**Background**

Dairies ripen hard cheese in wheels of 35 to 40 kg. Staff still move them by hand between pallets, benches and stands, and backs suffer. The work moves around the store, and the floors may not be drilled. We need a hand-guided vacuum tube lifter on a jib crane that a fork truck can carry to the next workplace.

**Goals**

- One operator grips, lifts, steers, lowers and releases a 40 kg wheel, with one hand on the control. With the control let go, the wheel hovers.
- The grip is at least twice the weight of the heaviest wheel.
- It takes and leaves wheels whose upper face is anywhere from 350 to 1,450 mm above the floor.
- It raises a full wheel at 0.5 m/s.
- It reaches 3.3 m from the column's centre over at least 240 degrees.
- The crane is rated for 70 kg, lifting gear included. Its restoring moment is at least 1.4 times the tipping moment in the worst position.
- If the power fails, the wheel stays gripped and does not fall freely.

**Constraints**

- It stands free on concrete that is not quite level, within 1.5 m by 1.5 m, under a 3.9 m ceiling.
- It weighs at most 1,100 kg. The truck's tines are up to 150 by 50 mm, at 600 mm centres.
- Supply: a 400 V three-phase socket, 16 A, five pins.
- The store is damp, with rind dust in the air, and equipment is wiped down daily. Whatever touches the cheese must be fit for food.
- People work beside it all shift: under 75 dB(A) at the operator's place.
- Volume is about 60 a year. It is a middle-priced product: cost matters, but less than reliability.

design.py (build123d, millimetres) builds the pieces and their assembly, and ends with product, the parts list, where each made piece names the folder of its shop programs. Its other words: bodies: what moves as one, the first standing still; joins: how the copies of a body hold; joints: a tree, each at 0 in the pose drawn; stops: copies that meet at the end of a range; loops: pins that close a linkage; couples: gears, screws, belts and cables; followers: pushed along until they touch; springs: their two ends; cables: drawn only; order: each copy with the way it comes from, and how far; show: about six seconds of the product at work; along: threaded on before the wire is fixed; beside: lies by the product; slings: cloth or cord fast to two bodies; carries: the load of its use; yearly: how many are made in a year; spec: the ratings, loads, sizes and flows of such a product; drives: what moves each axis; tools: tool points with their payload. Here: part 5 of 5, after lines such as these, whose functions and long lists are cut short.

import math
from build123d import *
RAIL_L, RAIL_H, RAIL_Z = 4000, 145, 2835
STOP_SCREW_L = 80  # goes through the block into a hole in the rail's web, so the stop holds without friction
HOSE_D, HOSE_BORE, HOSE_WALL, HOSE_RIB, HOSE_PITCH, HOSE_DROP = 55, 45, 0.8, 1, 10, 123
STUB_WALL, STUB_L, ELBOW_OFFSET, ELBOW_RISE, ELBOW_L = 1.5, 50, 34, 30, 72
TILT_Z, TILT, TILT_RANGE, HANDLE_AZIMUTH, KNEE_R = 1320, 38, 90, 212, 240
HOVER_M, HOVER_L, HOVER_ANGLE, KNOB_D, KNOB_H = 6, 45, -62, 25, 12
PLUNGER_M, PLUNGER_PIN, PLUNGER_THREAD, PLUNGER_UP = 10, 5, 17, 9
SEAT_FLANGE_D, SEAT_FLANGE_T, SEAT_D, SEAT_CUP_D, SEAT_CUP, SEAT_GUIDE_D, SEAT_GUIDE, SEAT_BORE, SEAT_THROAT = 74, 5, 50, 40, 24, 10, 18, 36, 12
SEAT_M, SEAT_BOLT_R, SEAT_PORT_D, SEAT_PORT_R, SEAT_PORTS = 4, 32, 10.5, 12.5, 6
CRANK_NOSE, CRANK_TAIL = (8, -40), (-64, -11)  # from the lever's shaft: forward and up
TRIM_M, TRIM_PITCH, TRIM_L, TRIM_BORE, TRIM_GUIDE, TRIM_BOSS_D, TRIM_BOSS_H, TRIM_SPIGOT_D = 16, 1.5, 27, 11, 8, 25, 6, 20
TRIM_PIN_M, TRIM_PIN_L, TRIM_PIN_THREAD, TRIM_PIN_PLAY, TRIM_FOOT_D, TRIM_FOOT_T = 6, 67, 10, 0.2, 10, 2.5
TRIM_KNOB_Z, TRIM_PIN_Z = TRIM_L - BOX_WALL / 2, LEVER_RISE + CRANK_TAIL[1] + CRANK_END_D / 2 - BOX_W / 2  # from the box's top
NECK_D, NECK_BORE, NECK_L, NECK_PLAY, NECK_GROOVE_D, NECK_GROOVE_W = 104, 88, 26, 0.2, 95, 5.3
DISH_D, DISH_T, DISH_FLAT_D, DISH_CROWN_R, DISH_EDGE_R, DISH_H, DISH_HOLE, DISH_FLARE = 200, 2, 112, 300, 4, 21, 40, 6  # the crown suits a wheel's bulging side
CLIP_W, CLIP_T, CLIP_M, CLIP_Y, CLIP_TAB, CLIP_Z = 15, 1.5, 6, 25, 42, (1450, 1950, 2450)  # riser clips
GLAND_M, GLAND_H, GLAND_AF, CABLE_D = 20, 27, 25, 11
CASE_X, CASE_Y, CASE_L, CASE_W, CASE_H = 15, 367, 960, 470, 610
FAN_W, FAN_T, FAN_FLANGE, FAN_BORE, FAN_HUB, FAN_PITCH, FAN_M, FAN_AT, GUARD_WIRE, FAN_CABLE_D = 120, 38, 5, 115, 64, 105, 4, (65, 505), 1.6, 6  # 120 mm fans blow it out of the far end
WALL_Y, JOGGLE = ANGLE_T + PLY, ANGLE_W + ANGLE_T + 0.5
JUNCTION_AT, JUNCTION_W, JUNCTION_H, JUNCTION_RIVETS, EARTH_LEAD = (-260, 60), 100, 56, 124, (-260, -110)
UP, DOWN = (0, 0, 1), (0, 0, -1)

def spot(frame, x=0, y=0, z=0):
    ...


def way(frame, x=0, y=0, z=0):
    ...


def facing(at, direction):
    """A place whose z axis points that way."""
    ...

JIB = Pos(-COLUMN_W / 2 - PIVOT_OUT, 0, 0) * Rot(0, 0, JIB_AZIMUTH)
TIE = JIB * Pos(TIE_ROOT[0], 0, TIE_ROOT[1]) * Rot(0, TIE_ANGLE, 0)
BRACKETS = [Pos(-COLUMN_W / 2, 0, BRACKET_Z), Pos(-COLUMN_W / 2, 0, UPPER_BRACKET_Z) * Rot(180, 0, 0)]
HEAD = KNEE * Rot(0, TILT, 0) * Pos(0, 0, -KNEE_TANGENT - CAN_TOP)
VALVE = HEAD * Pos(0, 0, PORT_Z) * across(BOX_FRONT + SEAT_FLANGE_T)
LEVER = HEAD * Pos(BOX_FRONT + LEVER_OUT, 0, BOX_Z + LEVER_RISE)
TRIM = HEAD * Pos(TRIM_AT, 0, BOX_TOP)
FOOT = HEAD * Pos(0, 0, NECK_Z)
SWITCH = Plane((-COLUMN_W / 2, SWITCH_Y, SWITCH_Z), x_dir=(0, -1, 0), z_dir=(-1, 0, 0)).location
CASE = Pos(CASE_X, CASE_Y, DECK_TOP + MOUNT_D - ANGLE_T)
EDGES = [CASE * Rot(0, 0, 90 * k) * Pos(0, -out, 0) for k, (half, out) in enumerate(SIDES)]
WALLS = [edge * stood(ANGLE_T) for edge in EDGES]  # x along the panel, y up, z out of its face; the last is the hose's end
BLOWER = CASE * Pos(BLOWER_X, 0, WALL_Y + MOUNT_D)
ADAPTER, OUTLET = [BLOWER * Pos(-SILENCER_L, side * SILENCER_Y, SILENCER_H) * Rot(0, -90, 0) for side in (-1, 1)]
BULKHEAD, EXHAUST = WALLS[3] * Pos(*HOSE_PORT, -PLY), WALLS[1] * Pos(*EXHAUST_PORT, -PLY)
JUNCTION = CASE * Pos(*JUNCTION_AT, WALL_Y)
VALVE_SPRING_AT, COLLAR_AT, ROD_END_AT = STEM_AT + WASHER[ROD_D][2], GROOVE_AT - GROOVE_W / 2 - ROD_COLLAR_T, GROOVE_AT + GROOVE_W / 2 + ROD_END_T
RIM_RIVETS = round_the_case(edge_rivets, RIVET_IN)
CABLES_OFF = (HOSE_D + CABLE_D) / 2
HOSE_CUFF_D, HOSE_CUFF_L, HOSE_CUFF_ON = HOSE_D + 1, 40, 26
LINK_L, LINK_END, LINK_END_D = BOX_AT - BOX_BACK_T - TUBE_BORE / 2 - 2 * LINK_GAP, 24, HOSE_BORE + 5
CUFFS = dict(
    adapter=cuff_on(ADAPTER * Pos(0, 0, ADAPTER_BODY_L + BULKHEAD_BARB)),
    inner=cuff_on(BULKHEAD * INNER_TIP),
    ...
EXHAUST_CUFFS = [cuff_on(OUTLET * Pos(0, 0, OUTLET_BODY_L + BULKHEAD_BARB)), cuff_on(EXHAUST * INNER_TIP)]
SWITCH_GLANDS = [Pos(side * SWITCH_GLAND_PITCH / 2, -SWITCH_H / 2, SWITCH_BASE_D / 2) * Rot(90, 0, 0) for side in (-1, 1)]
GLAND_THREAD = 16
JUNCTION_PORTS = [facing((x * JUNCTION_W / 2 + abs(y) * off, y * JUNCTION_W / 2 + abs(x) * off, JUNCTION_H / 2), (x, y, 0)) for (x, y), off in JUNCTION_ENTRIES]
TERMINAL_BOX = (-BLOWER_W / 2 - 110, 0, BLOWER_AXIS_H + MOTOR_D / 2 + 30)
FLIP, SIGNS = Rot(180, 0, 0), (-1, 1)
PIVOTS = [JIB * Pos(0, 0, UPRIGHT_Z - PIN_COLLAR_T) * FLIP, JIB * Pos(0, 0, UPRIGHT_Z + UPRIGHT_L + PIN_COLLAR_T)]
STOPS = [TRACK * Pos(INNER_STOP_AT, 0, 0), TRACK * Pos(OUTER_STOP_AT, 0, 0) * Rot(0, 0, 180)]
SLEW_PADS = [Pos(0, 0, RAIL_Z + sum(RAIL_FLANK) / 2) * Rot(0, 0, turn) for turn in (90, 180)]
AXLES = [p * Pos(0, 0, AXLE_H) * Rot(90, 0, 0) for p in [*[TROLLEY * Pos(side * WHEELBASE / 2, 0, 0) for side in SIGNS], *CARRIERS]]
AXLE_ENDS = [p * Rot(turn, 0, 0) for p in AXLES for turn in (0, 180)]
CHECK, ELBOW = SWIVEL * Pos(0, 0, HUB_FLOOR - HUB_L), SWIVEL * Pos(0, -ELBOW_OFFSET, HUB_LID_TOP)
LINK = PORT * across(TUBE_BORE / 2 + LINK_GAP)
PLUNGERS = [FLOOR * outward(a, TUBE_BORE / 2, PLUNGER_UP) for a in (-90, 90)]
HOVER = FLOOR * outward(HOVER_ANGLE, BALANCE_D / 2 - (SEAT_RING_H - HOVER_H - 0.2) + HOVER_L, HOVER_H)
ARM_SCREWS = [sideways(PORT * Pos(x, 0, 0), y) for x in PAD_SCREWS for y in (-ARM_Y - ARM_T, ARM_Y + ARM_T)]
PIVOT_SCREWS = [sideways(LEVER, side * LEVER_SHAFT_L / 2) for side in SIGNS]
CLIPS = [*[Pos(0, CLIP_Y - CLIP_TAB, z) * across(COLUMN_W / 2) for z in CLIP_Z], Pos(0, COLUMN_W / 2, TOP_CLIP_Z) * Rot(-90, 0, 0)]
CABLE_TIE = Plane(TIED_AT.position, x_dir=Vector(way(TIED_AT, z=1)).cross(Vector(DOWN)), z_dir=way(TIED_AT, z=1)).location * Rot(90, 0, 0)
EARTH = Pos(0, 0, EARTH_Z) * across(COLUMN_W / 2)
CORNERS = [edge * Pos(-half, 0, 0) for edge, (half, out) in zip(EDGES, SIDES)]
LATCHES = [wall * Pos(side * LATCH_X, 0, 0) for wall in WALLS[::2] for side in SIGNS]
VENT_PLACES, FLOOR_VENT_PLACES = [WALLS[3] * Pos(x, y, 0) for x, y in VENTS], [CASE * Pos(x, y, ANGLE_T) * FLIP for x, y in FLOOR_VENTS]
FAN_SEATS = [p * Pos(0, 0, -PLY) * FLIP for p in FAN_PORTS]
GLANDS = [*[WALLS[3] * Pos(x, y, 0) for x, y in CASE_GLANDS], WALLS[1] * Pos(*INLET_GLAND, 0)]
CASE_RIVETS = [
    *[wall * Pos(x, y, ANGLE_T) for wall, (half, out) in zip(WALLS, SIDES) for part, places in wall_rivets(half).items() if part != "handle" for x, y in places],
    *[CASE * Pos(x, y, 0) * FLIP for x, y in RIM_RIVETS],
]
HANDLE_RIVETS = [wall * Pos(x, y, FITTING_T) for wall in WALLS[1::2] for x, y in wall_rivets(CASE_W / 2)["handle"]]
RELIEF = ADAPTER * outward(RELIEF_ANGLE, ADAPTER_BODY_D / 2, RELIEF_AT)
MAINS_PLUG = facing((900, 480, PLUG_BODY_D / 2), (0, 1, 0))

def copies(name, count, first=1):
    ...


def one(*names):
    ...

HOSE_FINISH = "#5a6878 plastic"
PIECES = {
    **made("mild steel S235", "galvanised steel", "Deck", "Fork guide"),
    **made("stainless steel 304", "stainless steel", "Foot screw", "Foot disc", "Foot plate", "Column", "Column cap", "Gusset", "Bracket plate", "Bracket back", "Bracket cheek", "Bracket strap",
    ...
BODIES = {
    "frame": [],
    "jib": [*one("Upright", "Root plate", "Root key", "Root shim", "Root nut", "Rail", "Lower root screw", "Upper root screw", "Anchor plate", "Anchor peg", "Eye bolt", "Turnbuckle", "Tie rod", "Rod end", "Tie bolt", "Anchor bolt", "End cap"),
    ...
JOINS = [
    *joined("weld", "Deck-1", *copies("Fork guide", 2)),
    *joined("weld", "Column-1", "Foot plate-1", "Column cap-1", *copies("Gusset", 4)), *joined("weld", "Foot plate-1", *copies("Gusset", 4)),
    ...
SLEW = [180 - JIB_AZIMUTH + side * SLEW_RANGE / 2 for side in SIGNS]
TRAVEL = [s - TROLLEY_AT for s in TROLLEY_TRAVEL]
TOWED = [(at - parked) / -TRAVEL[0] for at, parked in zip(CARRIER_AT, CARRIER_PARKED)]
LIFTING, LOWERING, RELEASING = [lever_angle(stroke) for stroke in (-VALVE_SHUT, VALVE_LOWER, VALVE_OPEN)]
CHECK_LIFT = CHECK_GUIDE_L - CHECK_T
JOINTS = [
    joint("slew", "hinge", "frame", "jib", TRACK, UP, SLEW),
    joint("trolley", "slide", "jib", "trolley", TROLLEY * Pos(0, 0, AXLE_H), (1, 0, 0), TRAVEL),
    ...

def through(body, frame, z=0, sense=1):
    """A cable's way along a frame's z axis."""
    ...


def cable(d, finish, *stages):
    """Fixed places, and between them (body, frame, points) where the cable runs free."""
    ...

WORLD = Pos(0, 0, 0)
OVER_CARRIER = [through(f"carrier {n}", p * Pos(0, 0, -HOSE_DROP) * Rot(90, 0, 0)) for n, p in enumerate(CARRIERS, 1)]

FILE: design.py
IN_CLIP = [["frame", spot(p, CLIP_TAB, 0, HOSE_D / 2 + 0.5 + CLIP_T), [0, 0, -1]] for p in CLIPS[::-1]]
MOTOR_ENTRY = BLOWER * facing((TERMINAL_BOX[0] - 55, 0, TERMINAL_BOX[2]), (-1, 0, 0))

# Air: foot -> balancing plate -> head -> lift tube -> check disc -> hose -> filter -> relief valve -> blower -> hot air hose -> out of the case's far end. The control valve lets air into the head.
# Cooling: floor vents -> motor's cowl -> blower -> fans, about 270 m3/h, which leave the case 20 K warmer.
# Electrics: 400 V three-phase with neutral from a 16 A plug, whose socket is fused and whose inverter sets the blower's direction; the motor takes 7 A, and its cables have cores of 1.5 mm2.
#   plug -> pale lead (3 phases, neutral, earth) -> junction box -> black cable -> motor protection switch -> black cable -> junction box -> blower motor
#   230 V: one phase at the switch -> its undervoltage release -> a core of the black cable and of the motor's -> thermal switch in the winding -> neutral
#   230 V: one switched phase and the neutral -> 1 A fuse in the junction box -> each fan, 0.13 A
#   earth: junction box -> motor frame, -> each fan's frame, and -> stud on the column, which is bolted to the deck
#   The switch is the stop: it cuts all three phases. A power cut or a hot motor trips it too, and it stays off until it is turned on by hand.
#   The check disc then drops, and the wheel stays gripped: it creeps down with the lever pulled up, and sinks at 0.6 m/s with the lever let go. There is no brake or board.
CABLES = [
    cable(HOSE_D, HOSE_FINISH, through("trolley", CUFFS["swivel"], HOSE_CUFF_L),
          ("trolley", JIB, [(1765, -240, 2500), (1720, -200, 2251)]), ["carrier 1", spot(JIB, 1555, 0, 1965), way(JIB, -0.7, 0.7)],
          ("carrier 1", JIB, [(1396, 150, 2210), (1367, 150, 2460)]), OVER_CARRIER[0],
          ("carrier 1", JIB, [(1433, -150, 2508), (1389, -150, 2318), (1285, -100, 2174)]), ["carrier 2", spot(JIB, 1107, 0, 2096), way(JIB, -0.85, 0.5)],
          ("carrier 2", JIB, [(968, 80, 2164), (879, 140, 2356), (841, 130, 2555)]), OVER_CARRIER[1],
          ("jib", JIB, [(805, -120, 2598), (717, -130, 2479), (577, -50, 2409), (410, 50, 2452), (304, 110, 2560), (254, 125, 2743), (216, 90, 2921)]),
          ["jib", spot(JIB, 138, 0, 3012), way(JIB, -0.6, -0.8)],
          ("frame", WORLD, [(-200, 145, 3012), (-100, 205, 3014), (5, 195, 3016), (40, 128, 2995)]), IN_CLIP[0],
          ("frame", WORLD, [(60, 108, 2760), (100, 80, 2610)]), *IN_CLIP[1:], through("frame", CUFFS["inlet"], HOSE_CUFF_L, -1)),
    cable(HOSE_D, HOSE_FINISH, through("frame", CUFFS["adapter"], HOSE_CUFF_L), ("frame", CASE, [(-230, -100, 300)]), through("frame", CUFFS["inner"], HOSE_CUFF_L, -1)),
    cable(HOSE_D, "#a8432c plastic", through("frame", EXHAUST_CUFFS[0], HOSE_CUFF_L), ("frame", CASE, [(-185, 92, 160), (-230, 125, 275), (-175, 155, 385), (-50, 165, 425), (200, 165, 425)]),
          through("frame", EXHAUST_CUFFS[1], HOSE_CUFF_L, -1)),
    *[cable(CABLE_D, "black rubber", through("frame", JUNCTION * JUNCTION_PORTS[k], -20), through("frame", GLANDS[k], -GLAND_THREAD), through("frame", GLANDS[k], GLAND_H),
            ("frame", Pos(0, -13 * k, 0), [(-560, 310, 275 - 30 * k), (-560, 210, 240 - 25 * k), (-470, 110, 190), (-380, 66, 182)]),
            through("frame", CABLE_TIE * Pos((0.5 - k) * CABLE_D, 0, CABLES_OFF) * Rot(-90, 0, 0)), ("frame", Pos(0, -13 * k, 0), [(-190, 48, 225), (-140, 24, 320), (-106, 20, 470), (-96, 24, 900)]),
            through("frame", SWITCH * SWITCH_GLANDS[k], GLAND_H, -1), through("frame", SWITCH * SWITCH_GLANDS[k], -28, -1)) for k in (0, 1)],
    cable(CABLE_D, "#d8d6cc plastic", through("frame", JUNCTION * JUNCTION_PORTS[3], -20), ("frame", CASE, [(-150, -120, 120), (50, -165, 380), (300, -160, 440)]), through("frame", GLANDS[2], -GLAND_THREAD),
          through("frame", GLANDS[2], GLAND_H), ("frame", WORLD, [(590, 200, 436), (697, 150, 165), (800, 200, 30)]), through("frame", MAINS_PLUG)),
    cable(CABLE_D, "black rubber", through("frame", JUNCTION * JUNCTION_PORTS[4], -20), ("frame", CASE, [(-165, 35, 42), (-140, 0, 100), (-150, -10, 260), (-100, 0, 385)]), through("frame", MOTOR_ENTRY, 0, -1)),
    *[cable(FAN_CABLE_D, "black rubber", through("frame", JUNCTION * JUNCTION_PORTS[port], -20), ("frame", CASE, points), through("frame", p * facing((side * FAN_W / 2, 0, FAN_FLANGE / 2), (-side, 0, 0))))
      for port, p, side, points in zip((5, 6), FAN_SEATS, SIGNS, ([(-255, 155, 55), (-320, 150, 260), (-260, 60, 500), (40, -60, 545), (330, -150, 530), (430, -175, 510)],
                                                                  [(-305, 160, 60), (-350, 175, 300), (-250, 175, 520), (100, 175, 545), (420, 180, 520)]))],
    cable(4, "#7a9a2c plastic", through("frame", JUNCTION * JUNCTION_PORTS[2], -20), ("frame", CASE, [(-280, -60, 40)]), through("frame", CASE * Pos(*EARTH_LEAD, 0), WALL_Y, -1),
          ("frame", WORLD, [(-200, 220, 176), (60, 195, 176), (165, 140, 190), (140, 20, 250), (80, 0, 350)]), through("frame", EARTH * facing((0, -22, 3), (0, -1, 0)), 0, -1)),
]


def put(names, frame=WORLD, direction=UP, travel=60, **more):
    return {"put": [names] if isinstance(names, str) else names, "from": way(frame, *direction), "travel": travel, **more}


def each(name, places, travel=60, direction=UP, first=1):
    """The copies of a piece, each along its own axis; those that come from one side go in together."""
    sides = {}
    for n, p in enumerate(places, first):
        sides.setdefault(tuple(round(v, 4) + 0 for v in way(p, *direction)), []).append(f"{name}-{n}")
    return [{"put": names, "from": list(side), "travel": travel} for side, names in sides.items()]


def group(name, first, *steps):
    return {"group": name, "steps": [{"put": [first] if isinstance(first, str) else first}, *steps]}


def wheels_on(*axles):
    steps = []
    for axle in axles:
        steps.append(put(f"Axle-{axle}", AXLES[axle - 1], travel=40))
        for n in (2 * axle - 1, 2 * axle):
            end = AXLE_ENDS[n - 1]
            steps += [group(f"wheel {n}", f"Wheel-{n}", put([f"Wheel bearing outer-{n}", f"Wheel bearing inner-{n}"], end, travel=20)), put(f"@wheel {n}", end, travel=20), put(f"Wheel circlip-{n}", end, travel=10)]
    return steps


X, Y, BACK, LEFT = (1, 0, 0), (0, 1, 0), (-1, 0, 0), (0, -1, 0)
LEVER_WAY = [(0, 0, 7), (80, 0, 0), (0, 0, -10), (100, 0, 0)]  # out of the rod's groove, out of the box, and under the handle bar
ORDER = [
    {"put": ["Deck-1"]}, put(copies("Fork guide", 2), direction=DOWN), put(copies("Foot screw", 4), travel=180),
    put(copies("Foot nut", 4), direction=DOWN, travel=130), put(copies("Foot nut", 4, 5), direction=DOWN, travel=40), put(copies("Foot disc", 4), direction=DOWN, travel=30),
    group("column", "Foot plate-1", put("Column-1"), put(copies("Gusset", 4)), put("Column cap-1")), put("@column"), put(copies("Column washer", 4)), put(copies("Column screw", 4)),
    *[group(f"bracket {n}", f"Bracket plate-{n}", put(f"Bracket back-{n}", p, DOWN), put(f"Bracket cheek-{2 * n - 1}", p, LEFT), put(f"Bracket cheek-{2 * n}", p, Y), put(f"Slew bush-{n}", p), put(f"Slew ring-{n}", p, DOWN))
      for n, p in enumerate(BRACKETS, 1)],
    put("@bracket 1", direction=BACK), put("Bracket strap-1", direction=X), put(copies("Bracket bolt", 2), direction=BACK, travel=180), *each("Slew pad", SLEW_PADS, direction=(1, 1, 0)),
    group("upright", "Upright-1", *each("Pivot pin", PIVOTS), put("Root plate-1", JIB, X), put("Root key-1", JIB, X), put(copies("Tongue", 2), JIB, X), put("Tie lug-1", JIB, LEFT), put("Tie lug-2", JIB, Y), *each("Slew seal", BRACKETS, direction=DOWN)), put("@upright"),
    put("@bracket 2"), put("Bracket strap-2", direction=X), put(copies("Bracket bolt", 2, 3), direction=BACK, travel=180), *each("Pivot washer", PIVOTS), *each("Pivot nut", PIVOTS),
    put(copies("Bracket pin", 4), direction=BACK, travel=30),
    put("Lower root screw-1", direction=DOWN, travel=30), put("Root nut-1", travel=20), put("Upper root screw-1"), put("Slot nut-1", direction=DOWN, travel=20),  # the nuts hang on their screws until the rail is in
    group("rail", "Rail-1", put(copies("Slot nut", 2, 2), JIB, X, 900)), put("@rail", JIB, X, 200), put("Root shim-1", JIB, X),
    group("anchor", "Anchor plate-1", put("Anchor peg-1", direction=DOWN), put(copies("Anchor lug", 2))), put("@anchor"), put(copies("Anchor screw", 2)),
    group("tie", "Tie rod-1", put("Tie nut-1", TIE, BACK), put("Tie nut-2", TIE, X), put("Turnbuckle-1", TIE, BACK), put("Eye bolt-1", TIE, BACK), put("Rod end-1", TIE, X)), put("@tie"),
    put(copies("Tie spacer", 2), JIB, DOWN), put(one("Tie bolt", "Anchor bolt"), JIB, Y, 80), put(copies("Tie washer", 2), JIB, LEFT, 30), put(copies("Tie lock nut", 2), JIB, LEFT, 30),
    *[group(f"stop {n}", f"Stop block-{n}", put(f"Buffer-{n}", p, X)) for n, p in enumerate(STOPS, 1)],
    put("@stop 1", JIB, X, RAIL_L), put("Stop plate-1", direction=DOWN), put("Stop screw-1", direction=DOWN, travel=STOP_SCREW_L + 10),
    *[step for n in (2, 1) for step in (group(f"carrier {n}", f"Hose carrier-{n}", *wheels_on(n + 2)), put(f"@carrier {n}", JIB, X, RAIL_L), put(f"Hook-{n}", direction=DOWN))],
    group("trolley", "Trolley plate-1", *wheels_on(1, 2), put("Trolley cheek-1", JIB, LEFT), put("Trolley cheek-2", JIB, Y), put(copies("Cheek screw", 2), JIB, Y), put(copies("Cheek nut", 2), JIB, LEFT)),
    put("@trolley", JIB, X, RAIL_L), put("@stop 2", JIB, X, 100), put("Stop plate-2", direction=DOWN), put("Stop screw-2", direction=DOWN, travel=STOP_SCREW_L + 10), put("End cap-1", JIB, X), put(copies("End cap screw", 4), JIB, X),
    group("hub lid", "Hub lid-1", put("Hanger-1"), put("Elbow riser-1"), put("Elbow outlet-1", JIB, LEFT)),
    group("swivel", "Tube spigot-1", put(one("Swivel bearing outer", "Swivel bearing balls", "Swivel bearing inner"), direction=DOWN), put("Swivel seal-1"), put("Swivel hub-1"),
          put("Bearing spacer-1", direction=DOWN), put("Swivel circlip-1", direction=DOWN), put("Check disc-1"), put("Check guide-1")),
    group("balance", "Balancing plate-1", put(copies("Balance spring", 3), HEAD), put(copies("Balance screw", 3), HEAD), put(copies("Balance nut", 3), HEAD, DOWN)),
    group("head floor", "Head floor-1", put("Floor ring-1", HEAD), put("@balance", HEAD), put(copies("Balance nut", 3, 4), HEAD, DOWN), put("Hover nut-1", HOVER), put("Hover knob-1", HOVER),
          *[put([f"Plunger body-{n}", f"Plunger pin-{n}"], p) for n, p in enumerate(PLUNGERS, 1)]),
    group("valve", "Valve seat-1", put("Valve plug-1", VALVE, DOWN), put("Valve washer-1", VALVE), put("Valve spring-1", VALVE), put("Valve rod-1", VALVE), put("Plug screw-1", VALVE, DOWN)),
    group("lever", "Lever shaft-1", put("Bell crank-1", HEAD, Y, 80), put("Lever-1", HEAD, X)),
    group("trim", "Trim knob-1", put("Trim nut-1", TRIM, DOWN), put("Trim spring-1", TRIM, DOWN), put("Trim pin-1", TRIM, DOWN, 80), put("Trim pin nut-1", TRIM)),
    group("valve box", "Box back-1", put("Hose stub-2", HEAD, BACK), put("Valve chamber-1", HEAD, X), put("Valve box-1", HEAD, X, 90), put("Box front-1", HEAD, X), put("Trim boss-1", HEAD),
          put(copies("Handle bar", 2), HEAD), put(copies("Handle side", 2), HEAD), put("Lever ear-1", HEAD, LEFT), put("Lever ear-2", HEAD, Y),
          put("Handle arm-1", HEAD, LEFT), put("Handle arm-2", HEAD, Y), put("@valve", VALVE, travel=80), put(copies("Seat screw", 4), VALVE),
          {"put": ["@lever"], "path": [spot(Rot(HEAD.orientation), *move) for move in LEVER_WAY]}, *each("Lever screw", PIVOT_SCREWS), put("@trim", TRIM)),
    group("lifter", "Head can-1", put("Can flange-1", HEAD, DOWN), put("Hose stub-1", HEAD, X), put("Arm pad-1", HEAD, LEFT), put("Arm pad-2", HEAD, Y), put("@head floor", HEAD, DOWN), put(copies("Floor screw", 4), HEAD, DOWN),
          group("link", "Link hose-1", put("Link clip-1", LINK, DOWN), put("Link clip-2", LINK)), put("@link", LINK), put("@valve box", HEAD, X), *each("Arm screw", ARM_SCREWS),
          put(["Lift tube-1", "Tube knee-1", *copies("Tube cuff", 2)], HEAD, travel=80), {"put": copies("Tube clip", 2, 3), "in_place": "wound"}, {"put": ["Bottom sleeve-1"], "in_place": "threaded"},
          put("@swivel", travel=80), {"put": copies("Tube clip", 2), "in_place": "wound"}, put("Top sleeve-1", travel=80),
          {"put": ["Cover-1"], "in_place": "threaded"}, {"put": ["Top band-1"], "in_place": "wound"},  # the cover goes down over the swivel before its lid is on
          put("@hub lid"), put(copies("Hub screw", 4))),
    put("@lifter", direction=DOWN), put("Hanger screw-1", JIB, Y), put("Hanger nut-1", JIB, LEFT, 20),
    group("foot", "Foot neck-1", put("Foot dish-1", HEAD, DOWN), put("Neck ring-1", HEAD), put("Foot lip-1", HEAD, DOWN)),
    put("@foot", HEAD, DOWN, aside={f"Plunger pin-{n}": [PLUNGER_PIN * v for v in way(p, z=1)] for n, p in enumerate(PLUNGERS, 1)}),
    group("filter", "Filter shelf-1", put("Hose stub-3", direction=DOWN), put("Filter can-1"), put("Filter ring-1")), put("@filter", direction=X), put(copies("Shelf screw", 2), direction=X),
    put("Filter element-1", travel=220), group("filter lid", "Filter lid-1", put("Hose stub-4"), put("Filter gasket-1", direction=DOWN)), put("@filter lid"), put(copies("Filter screw", 4)),
    *each("Riser clip", CLIPS), *each("Clip screw", CLIPS), put("Earth terminal-1", direction=X), put("Earth screw-1", direction=X),
    put("Switch base-1", SWITCH), put(copies("Switch screw", 2), SWITCH, travel=90), put(one("Switch cover", "Switch knob"), SWITCH),
    group("case", "Floor panel-1", put(copies("Side panel", 2)), put(one("Far end panel", "Hose end panel"), travel=CASE_H), *each("Long sill", EDGES[::2], direction=(0, -1, -1)),
          *each("Short sill", EDGES[1::2], direction=(0, -1, -1)), *each("Corner post", CORNERS, direction=(-1, -1, 0)), *each("Case corner", CORNERS, direction=(-1, -1, -1)),
          *each("Corner brace", CORNERS, direction=(-1, -1, 0)), *each("Latch", LATCHES), *each("Case handle", WALLS[1::2]), put("Junction box-1", travel=CASE_H), *each("Case rivet", CASE_RIVETS, 30),
          *each("Handle rivet", HANDLE_RIVETS, 30), put(copies("Junction rivet", 2), travel=30),
          *each("Side lining", WALLS[::2], direction=DOWN), *each("Vent", VENT_PLACES), *each("Floor vent", FLOOR_VENT_PLACES), *each("Cable gland", GLANDS), *each("Gland nut", GLANDS, 20, DOWN),
          *each("Bulkhead", (BULKHEAD, EXHAUST), direction=DOWN), put(copies("Bulkhead screw", 3), BULKHEAD), put(copies("Bulkhead screw", 3, 4), EXHAUST),
          put(copies("Rubber mount", 4, 5)), put(copies("Mount washer", 4, 9), direction=DOWN), put(copies("Mount nut", 4, 9), direction=DOWN)),
    put(copies("Rubber mount", 4)), put("@case"), put(copies("Mount washer", 4), travel=CASE_H), put(copies("Mount nut", 4), travel=CASE_H),
    *[put([f"Fan frame-{n}", f"Fan rotor-{n}"], p) for n, p in enumerate(FAN_SEATS, 1)], put(copies("Fan guard", 2), WALLS[1]), put(copies("Fan screw", 8), WALLS[1], travel=70),
    put(copies("Fan guard", 2, 3), WALLS[1], DOWN), put(copies("Fan nut", 8), WALLS[1], DOWN),
    group("blower", one("Blower housing", "Blower motor", "Blower impeller"), put(one("Inlet adapter", "Outlet adapter"), ADAPTER), put(copies("Adapter screw", 8), ADAPTER), put("Relief valve-1", RELIEF)),
    put("@blower", travel=CASE_H), put(copies("Mount washer", 4, 5), travel=20), put(copies("Mount nut", 4, 5), travel=20),
    *each("Hose cuff", CUFFS.values()), *each("Exhaust cuff", EXHAUST_CUFFS, 30), *each("Hose clip", [*CUFFS.values(), *EXHAUST_CUFFS], 40),
    {"put": ["Deck hose-1"], "in_place": "threaded"}, {"put": [*copies("Hose strap", 2), "Cable tie-1"], "in_place": "tied"},
    group("lid", "Lid panel-1", put(copies("Long lid edge", 2)), put(copies("Short lid edge", 2)), put(copies("Lid rivet", len(RIM_RIVETS))), put("Lid lining-1", direction=DOWN)),
    put("@lid"), put(copies("Catch", 4)), put(copies("Catch rivet", 4)), put("Mains plug-1"),
]

product = {
    "name": "Vacuum tube lifter on a relocatable jib crane",
    "yearly": 60,
    "pieces": PIECES,
    "bodies": BODIES,
    "joins": JOINS,
    "joints": JOINTS,
    "stops": [
        {"joint": "slew", "at": SLEW[0], "between": ["Rail-1", "Slew pad-1"]}, {"joint": "slew", "at": SLEW[1], "between": ["Rail-1", "Slew pad-2"]},
        {"joint": "trolley", "at": TRAVEL[0], "between": ["Hose carrier-2", "Buffer-1"]}, {"joint": "trolley", "at": TRAVEL[1], "between": ["Trolley plate-1", "Buffer-2"]},
        {"joint": "lever", "at": LIFTING, "between": one("Valve plug", "Valve seat")}, {"joint": "lever", "at": RELEASING, "between": one("Valve washer", "Valve seat")},
        {"joint": "trim pin", "at": 0, "between": one("Trim pin nut", "Trim knob")}, {"joint": "pressure point", "at": 0, "between": one("Valve washer", "Valve plug")},
        {"joint": "check valve", "at": 0, "between": one("Check disc", "Swivel hub")}, {"joint": "check valve", "at": CHECK_LIFT, "between": one("Check disc", "Check guide")},
    ],
    "couples": [{"follows": f"carrier {n}", "drive": "trolley", "ratio": round(ratio, 4), "cable": True} for n, ratio in enumerate(TOWED, 1)],
    "loops": [{"between": ["valve", "lever"], "type": "slot", "at": spot(LEVER, CRANK_NOSE[0], 0, CRANK_NOSE[1]), "axis": way(LEVER, y=1), "along": way(LEVER, z=1)}],
    "followers": [{"joint": "trim pin", "between": one("Trim pin", "Bell crank"), "toward": -1}, {"joint": "pressure point", "between": one("Valve washer", "Valve seat"), "toward": -1}],
    "springs": [
        {"copy": "Valve spring-1", "from": ["pressure point", spot(VALVE, z=VALVE_SPRING_AT)], "to": ["valve", spot(VALVE, z=COLLAR_AT)]},
        {"copy": "Trim spring-1", "from": ["trim pin", spot(TRIM, z=TRIM_PIN_Z + TRIM_FOOT_T)], "to": ["head", spot(TRIM, z=TRIM_KNOB_Z + KNOB_H - TRIM_GUIDE)]},
    ],
    "slings": [["Lift tube-1", "swivel", "tube end"], ["Cover-1", "swivel", "head"]],
    "cables": CABLES,
    "drives": [  # the tube's 154 cm2 pull 520 N at the working 34 kPa, and 615 N at the relief valve's 40 kPa; it moves 1 m/s empty, and lifts a wheel at 0.6 m/s
        {"joint": "lift", "by": one("Tube cuff", "Tube knee"), "rated": 520, "peak": 615, "speed": 1000},
        {"joint": "impeller", "by": one("Blower motor", "Blower impeller"), "rated": 10.8, "peak": 25, "speed": 17400},
        *[{"joint": f"fan {n}", "by": [f"Fan frame-{n}", f"Fan rotor-{n}"], "rated": 0.015, "peak": 0.02, "speed": 16200} for n in (1, 2)],
    ],

    "tools": [{"on": "Foot dish-1", "at": spot(FOOT, z=-DISH_H), "payload_kg": 40}],
    "carries": [{"on": ["Foot dish-1"], "newtons": 400}],
    "beside": ["Mains plug-1"],
    "order": ORDER,
    "show": [
        {"move": {"switch": 90, "check valve": CHECK_LIFT, "tilt": -TILT, "lever": LOWERING, "impeller": 720}, "seconds": 0.6},
        {"move": {"lift": 800, "swivel": 60, "impeller": 1800}, "seconds": 1},
        {"move": {"lever": LIFTING, "impeller": 2000}, "seconds": 0.2},
        {"move": {"lift": 0, "impeller": 3400}, "seconds": 1.3},
        {"move": {"lever": 0, "impeller": 3600}, "seconds": 0.2},
        {"move": {"slew": 70, "trolley": 1400, "swivel": -40, "foot": 90, "impeller": 5600}, "seconds": 2},
        {"move": {"lever": LOWERING, "impeller": 5800}, "seconds": 0.2},
        {"move": {"lift": 500, "impeller": 6500}, "seconds": 0.7},
        {"move": {"lever": RELEASING, "impeller": 6800}, "seconds": 0.3},
    ],
    "spec": {
        "grams": 900000,
        "volts": 400, "watts": 3300,
        "loads": [{"on": "Trolley plate-1", "newtons": 700, "way": [0, 0, -1]}],
        "flows": [
            {"of": "air", "bar": -0.4, "in": spot(FOOT, z=NECK_L / 2), "out": spot(ELBOW, 0, 10 - ELBOW_L, ELBOW_RISE), "open": {"check valve": CHECK_LIFT}, "shut": {"check valve": 0}, "bore": 7},
            {"of": "air", "bar": -0.4, "in": spot(VALVE, SEAT_PORT_R, 0, -SEAT_CUP / 2), "out": spot(LINK, z=LINK_L / 2), "open": {"lever": RELEASING}, "shut": {"lever": LIFTING}, "bore": 4},
        ],
    },
}
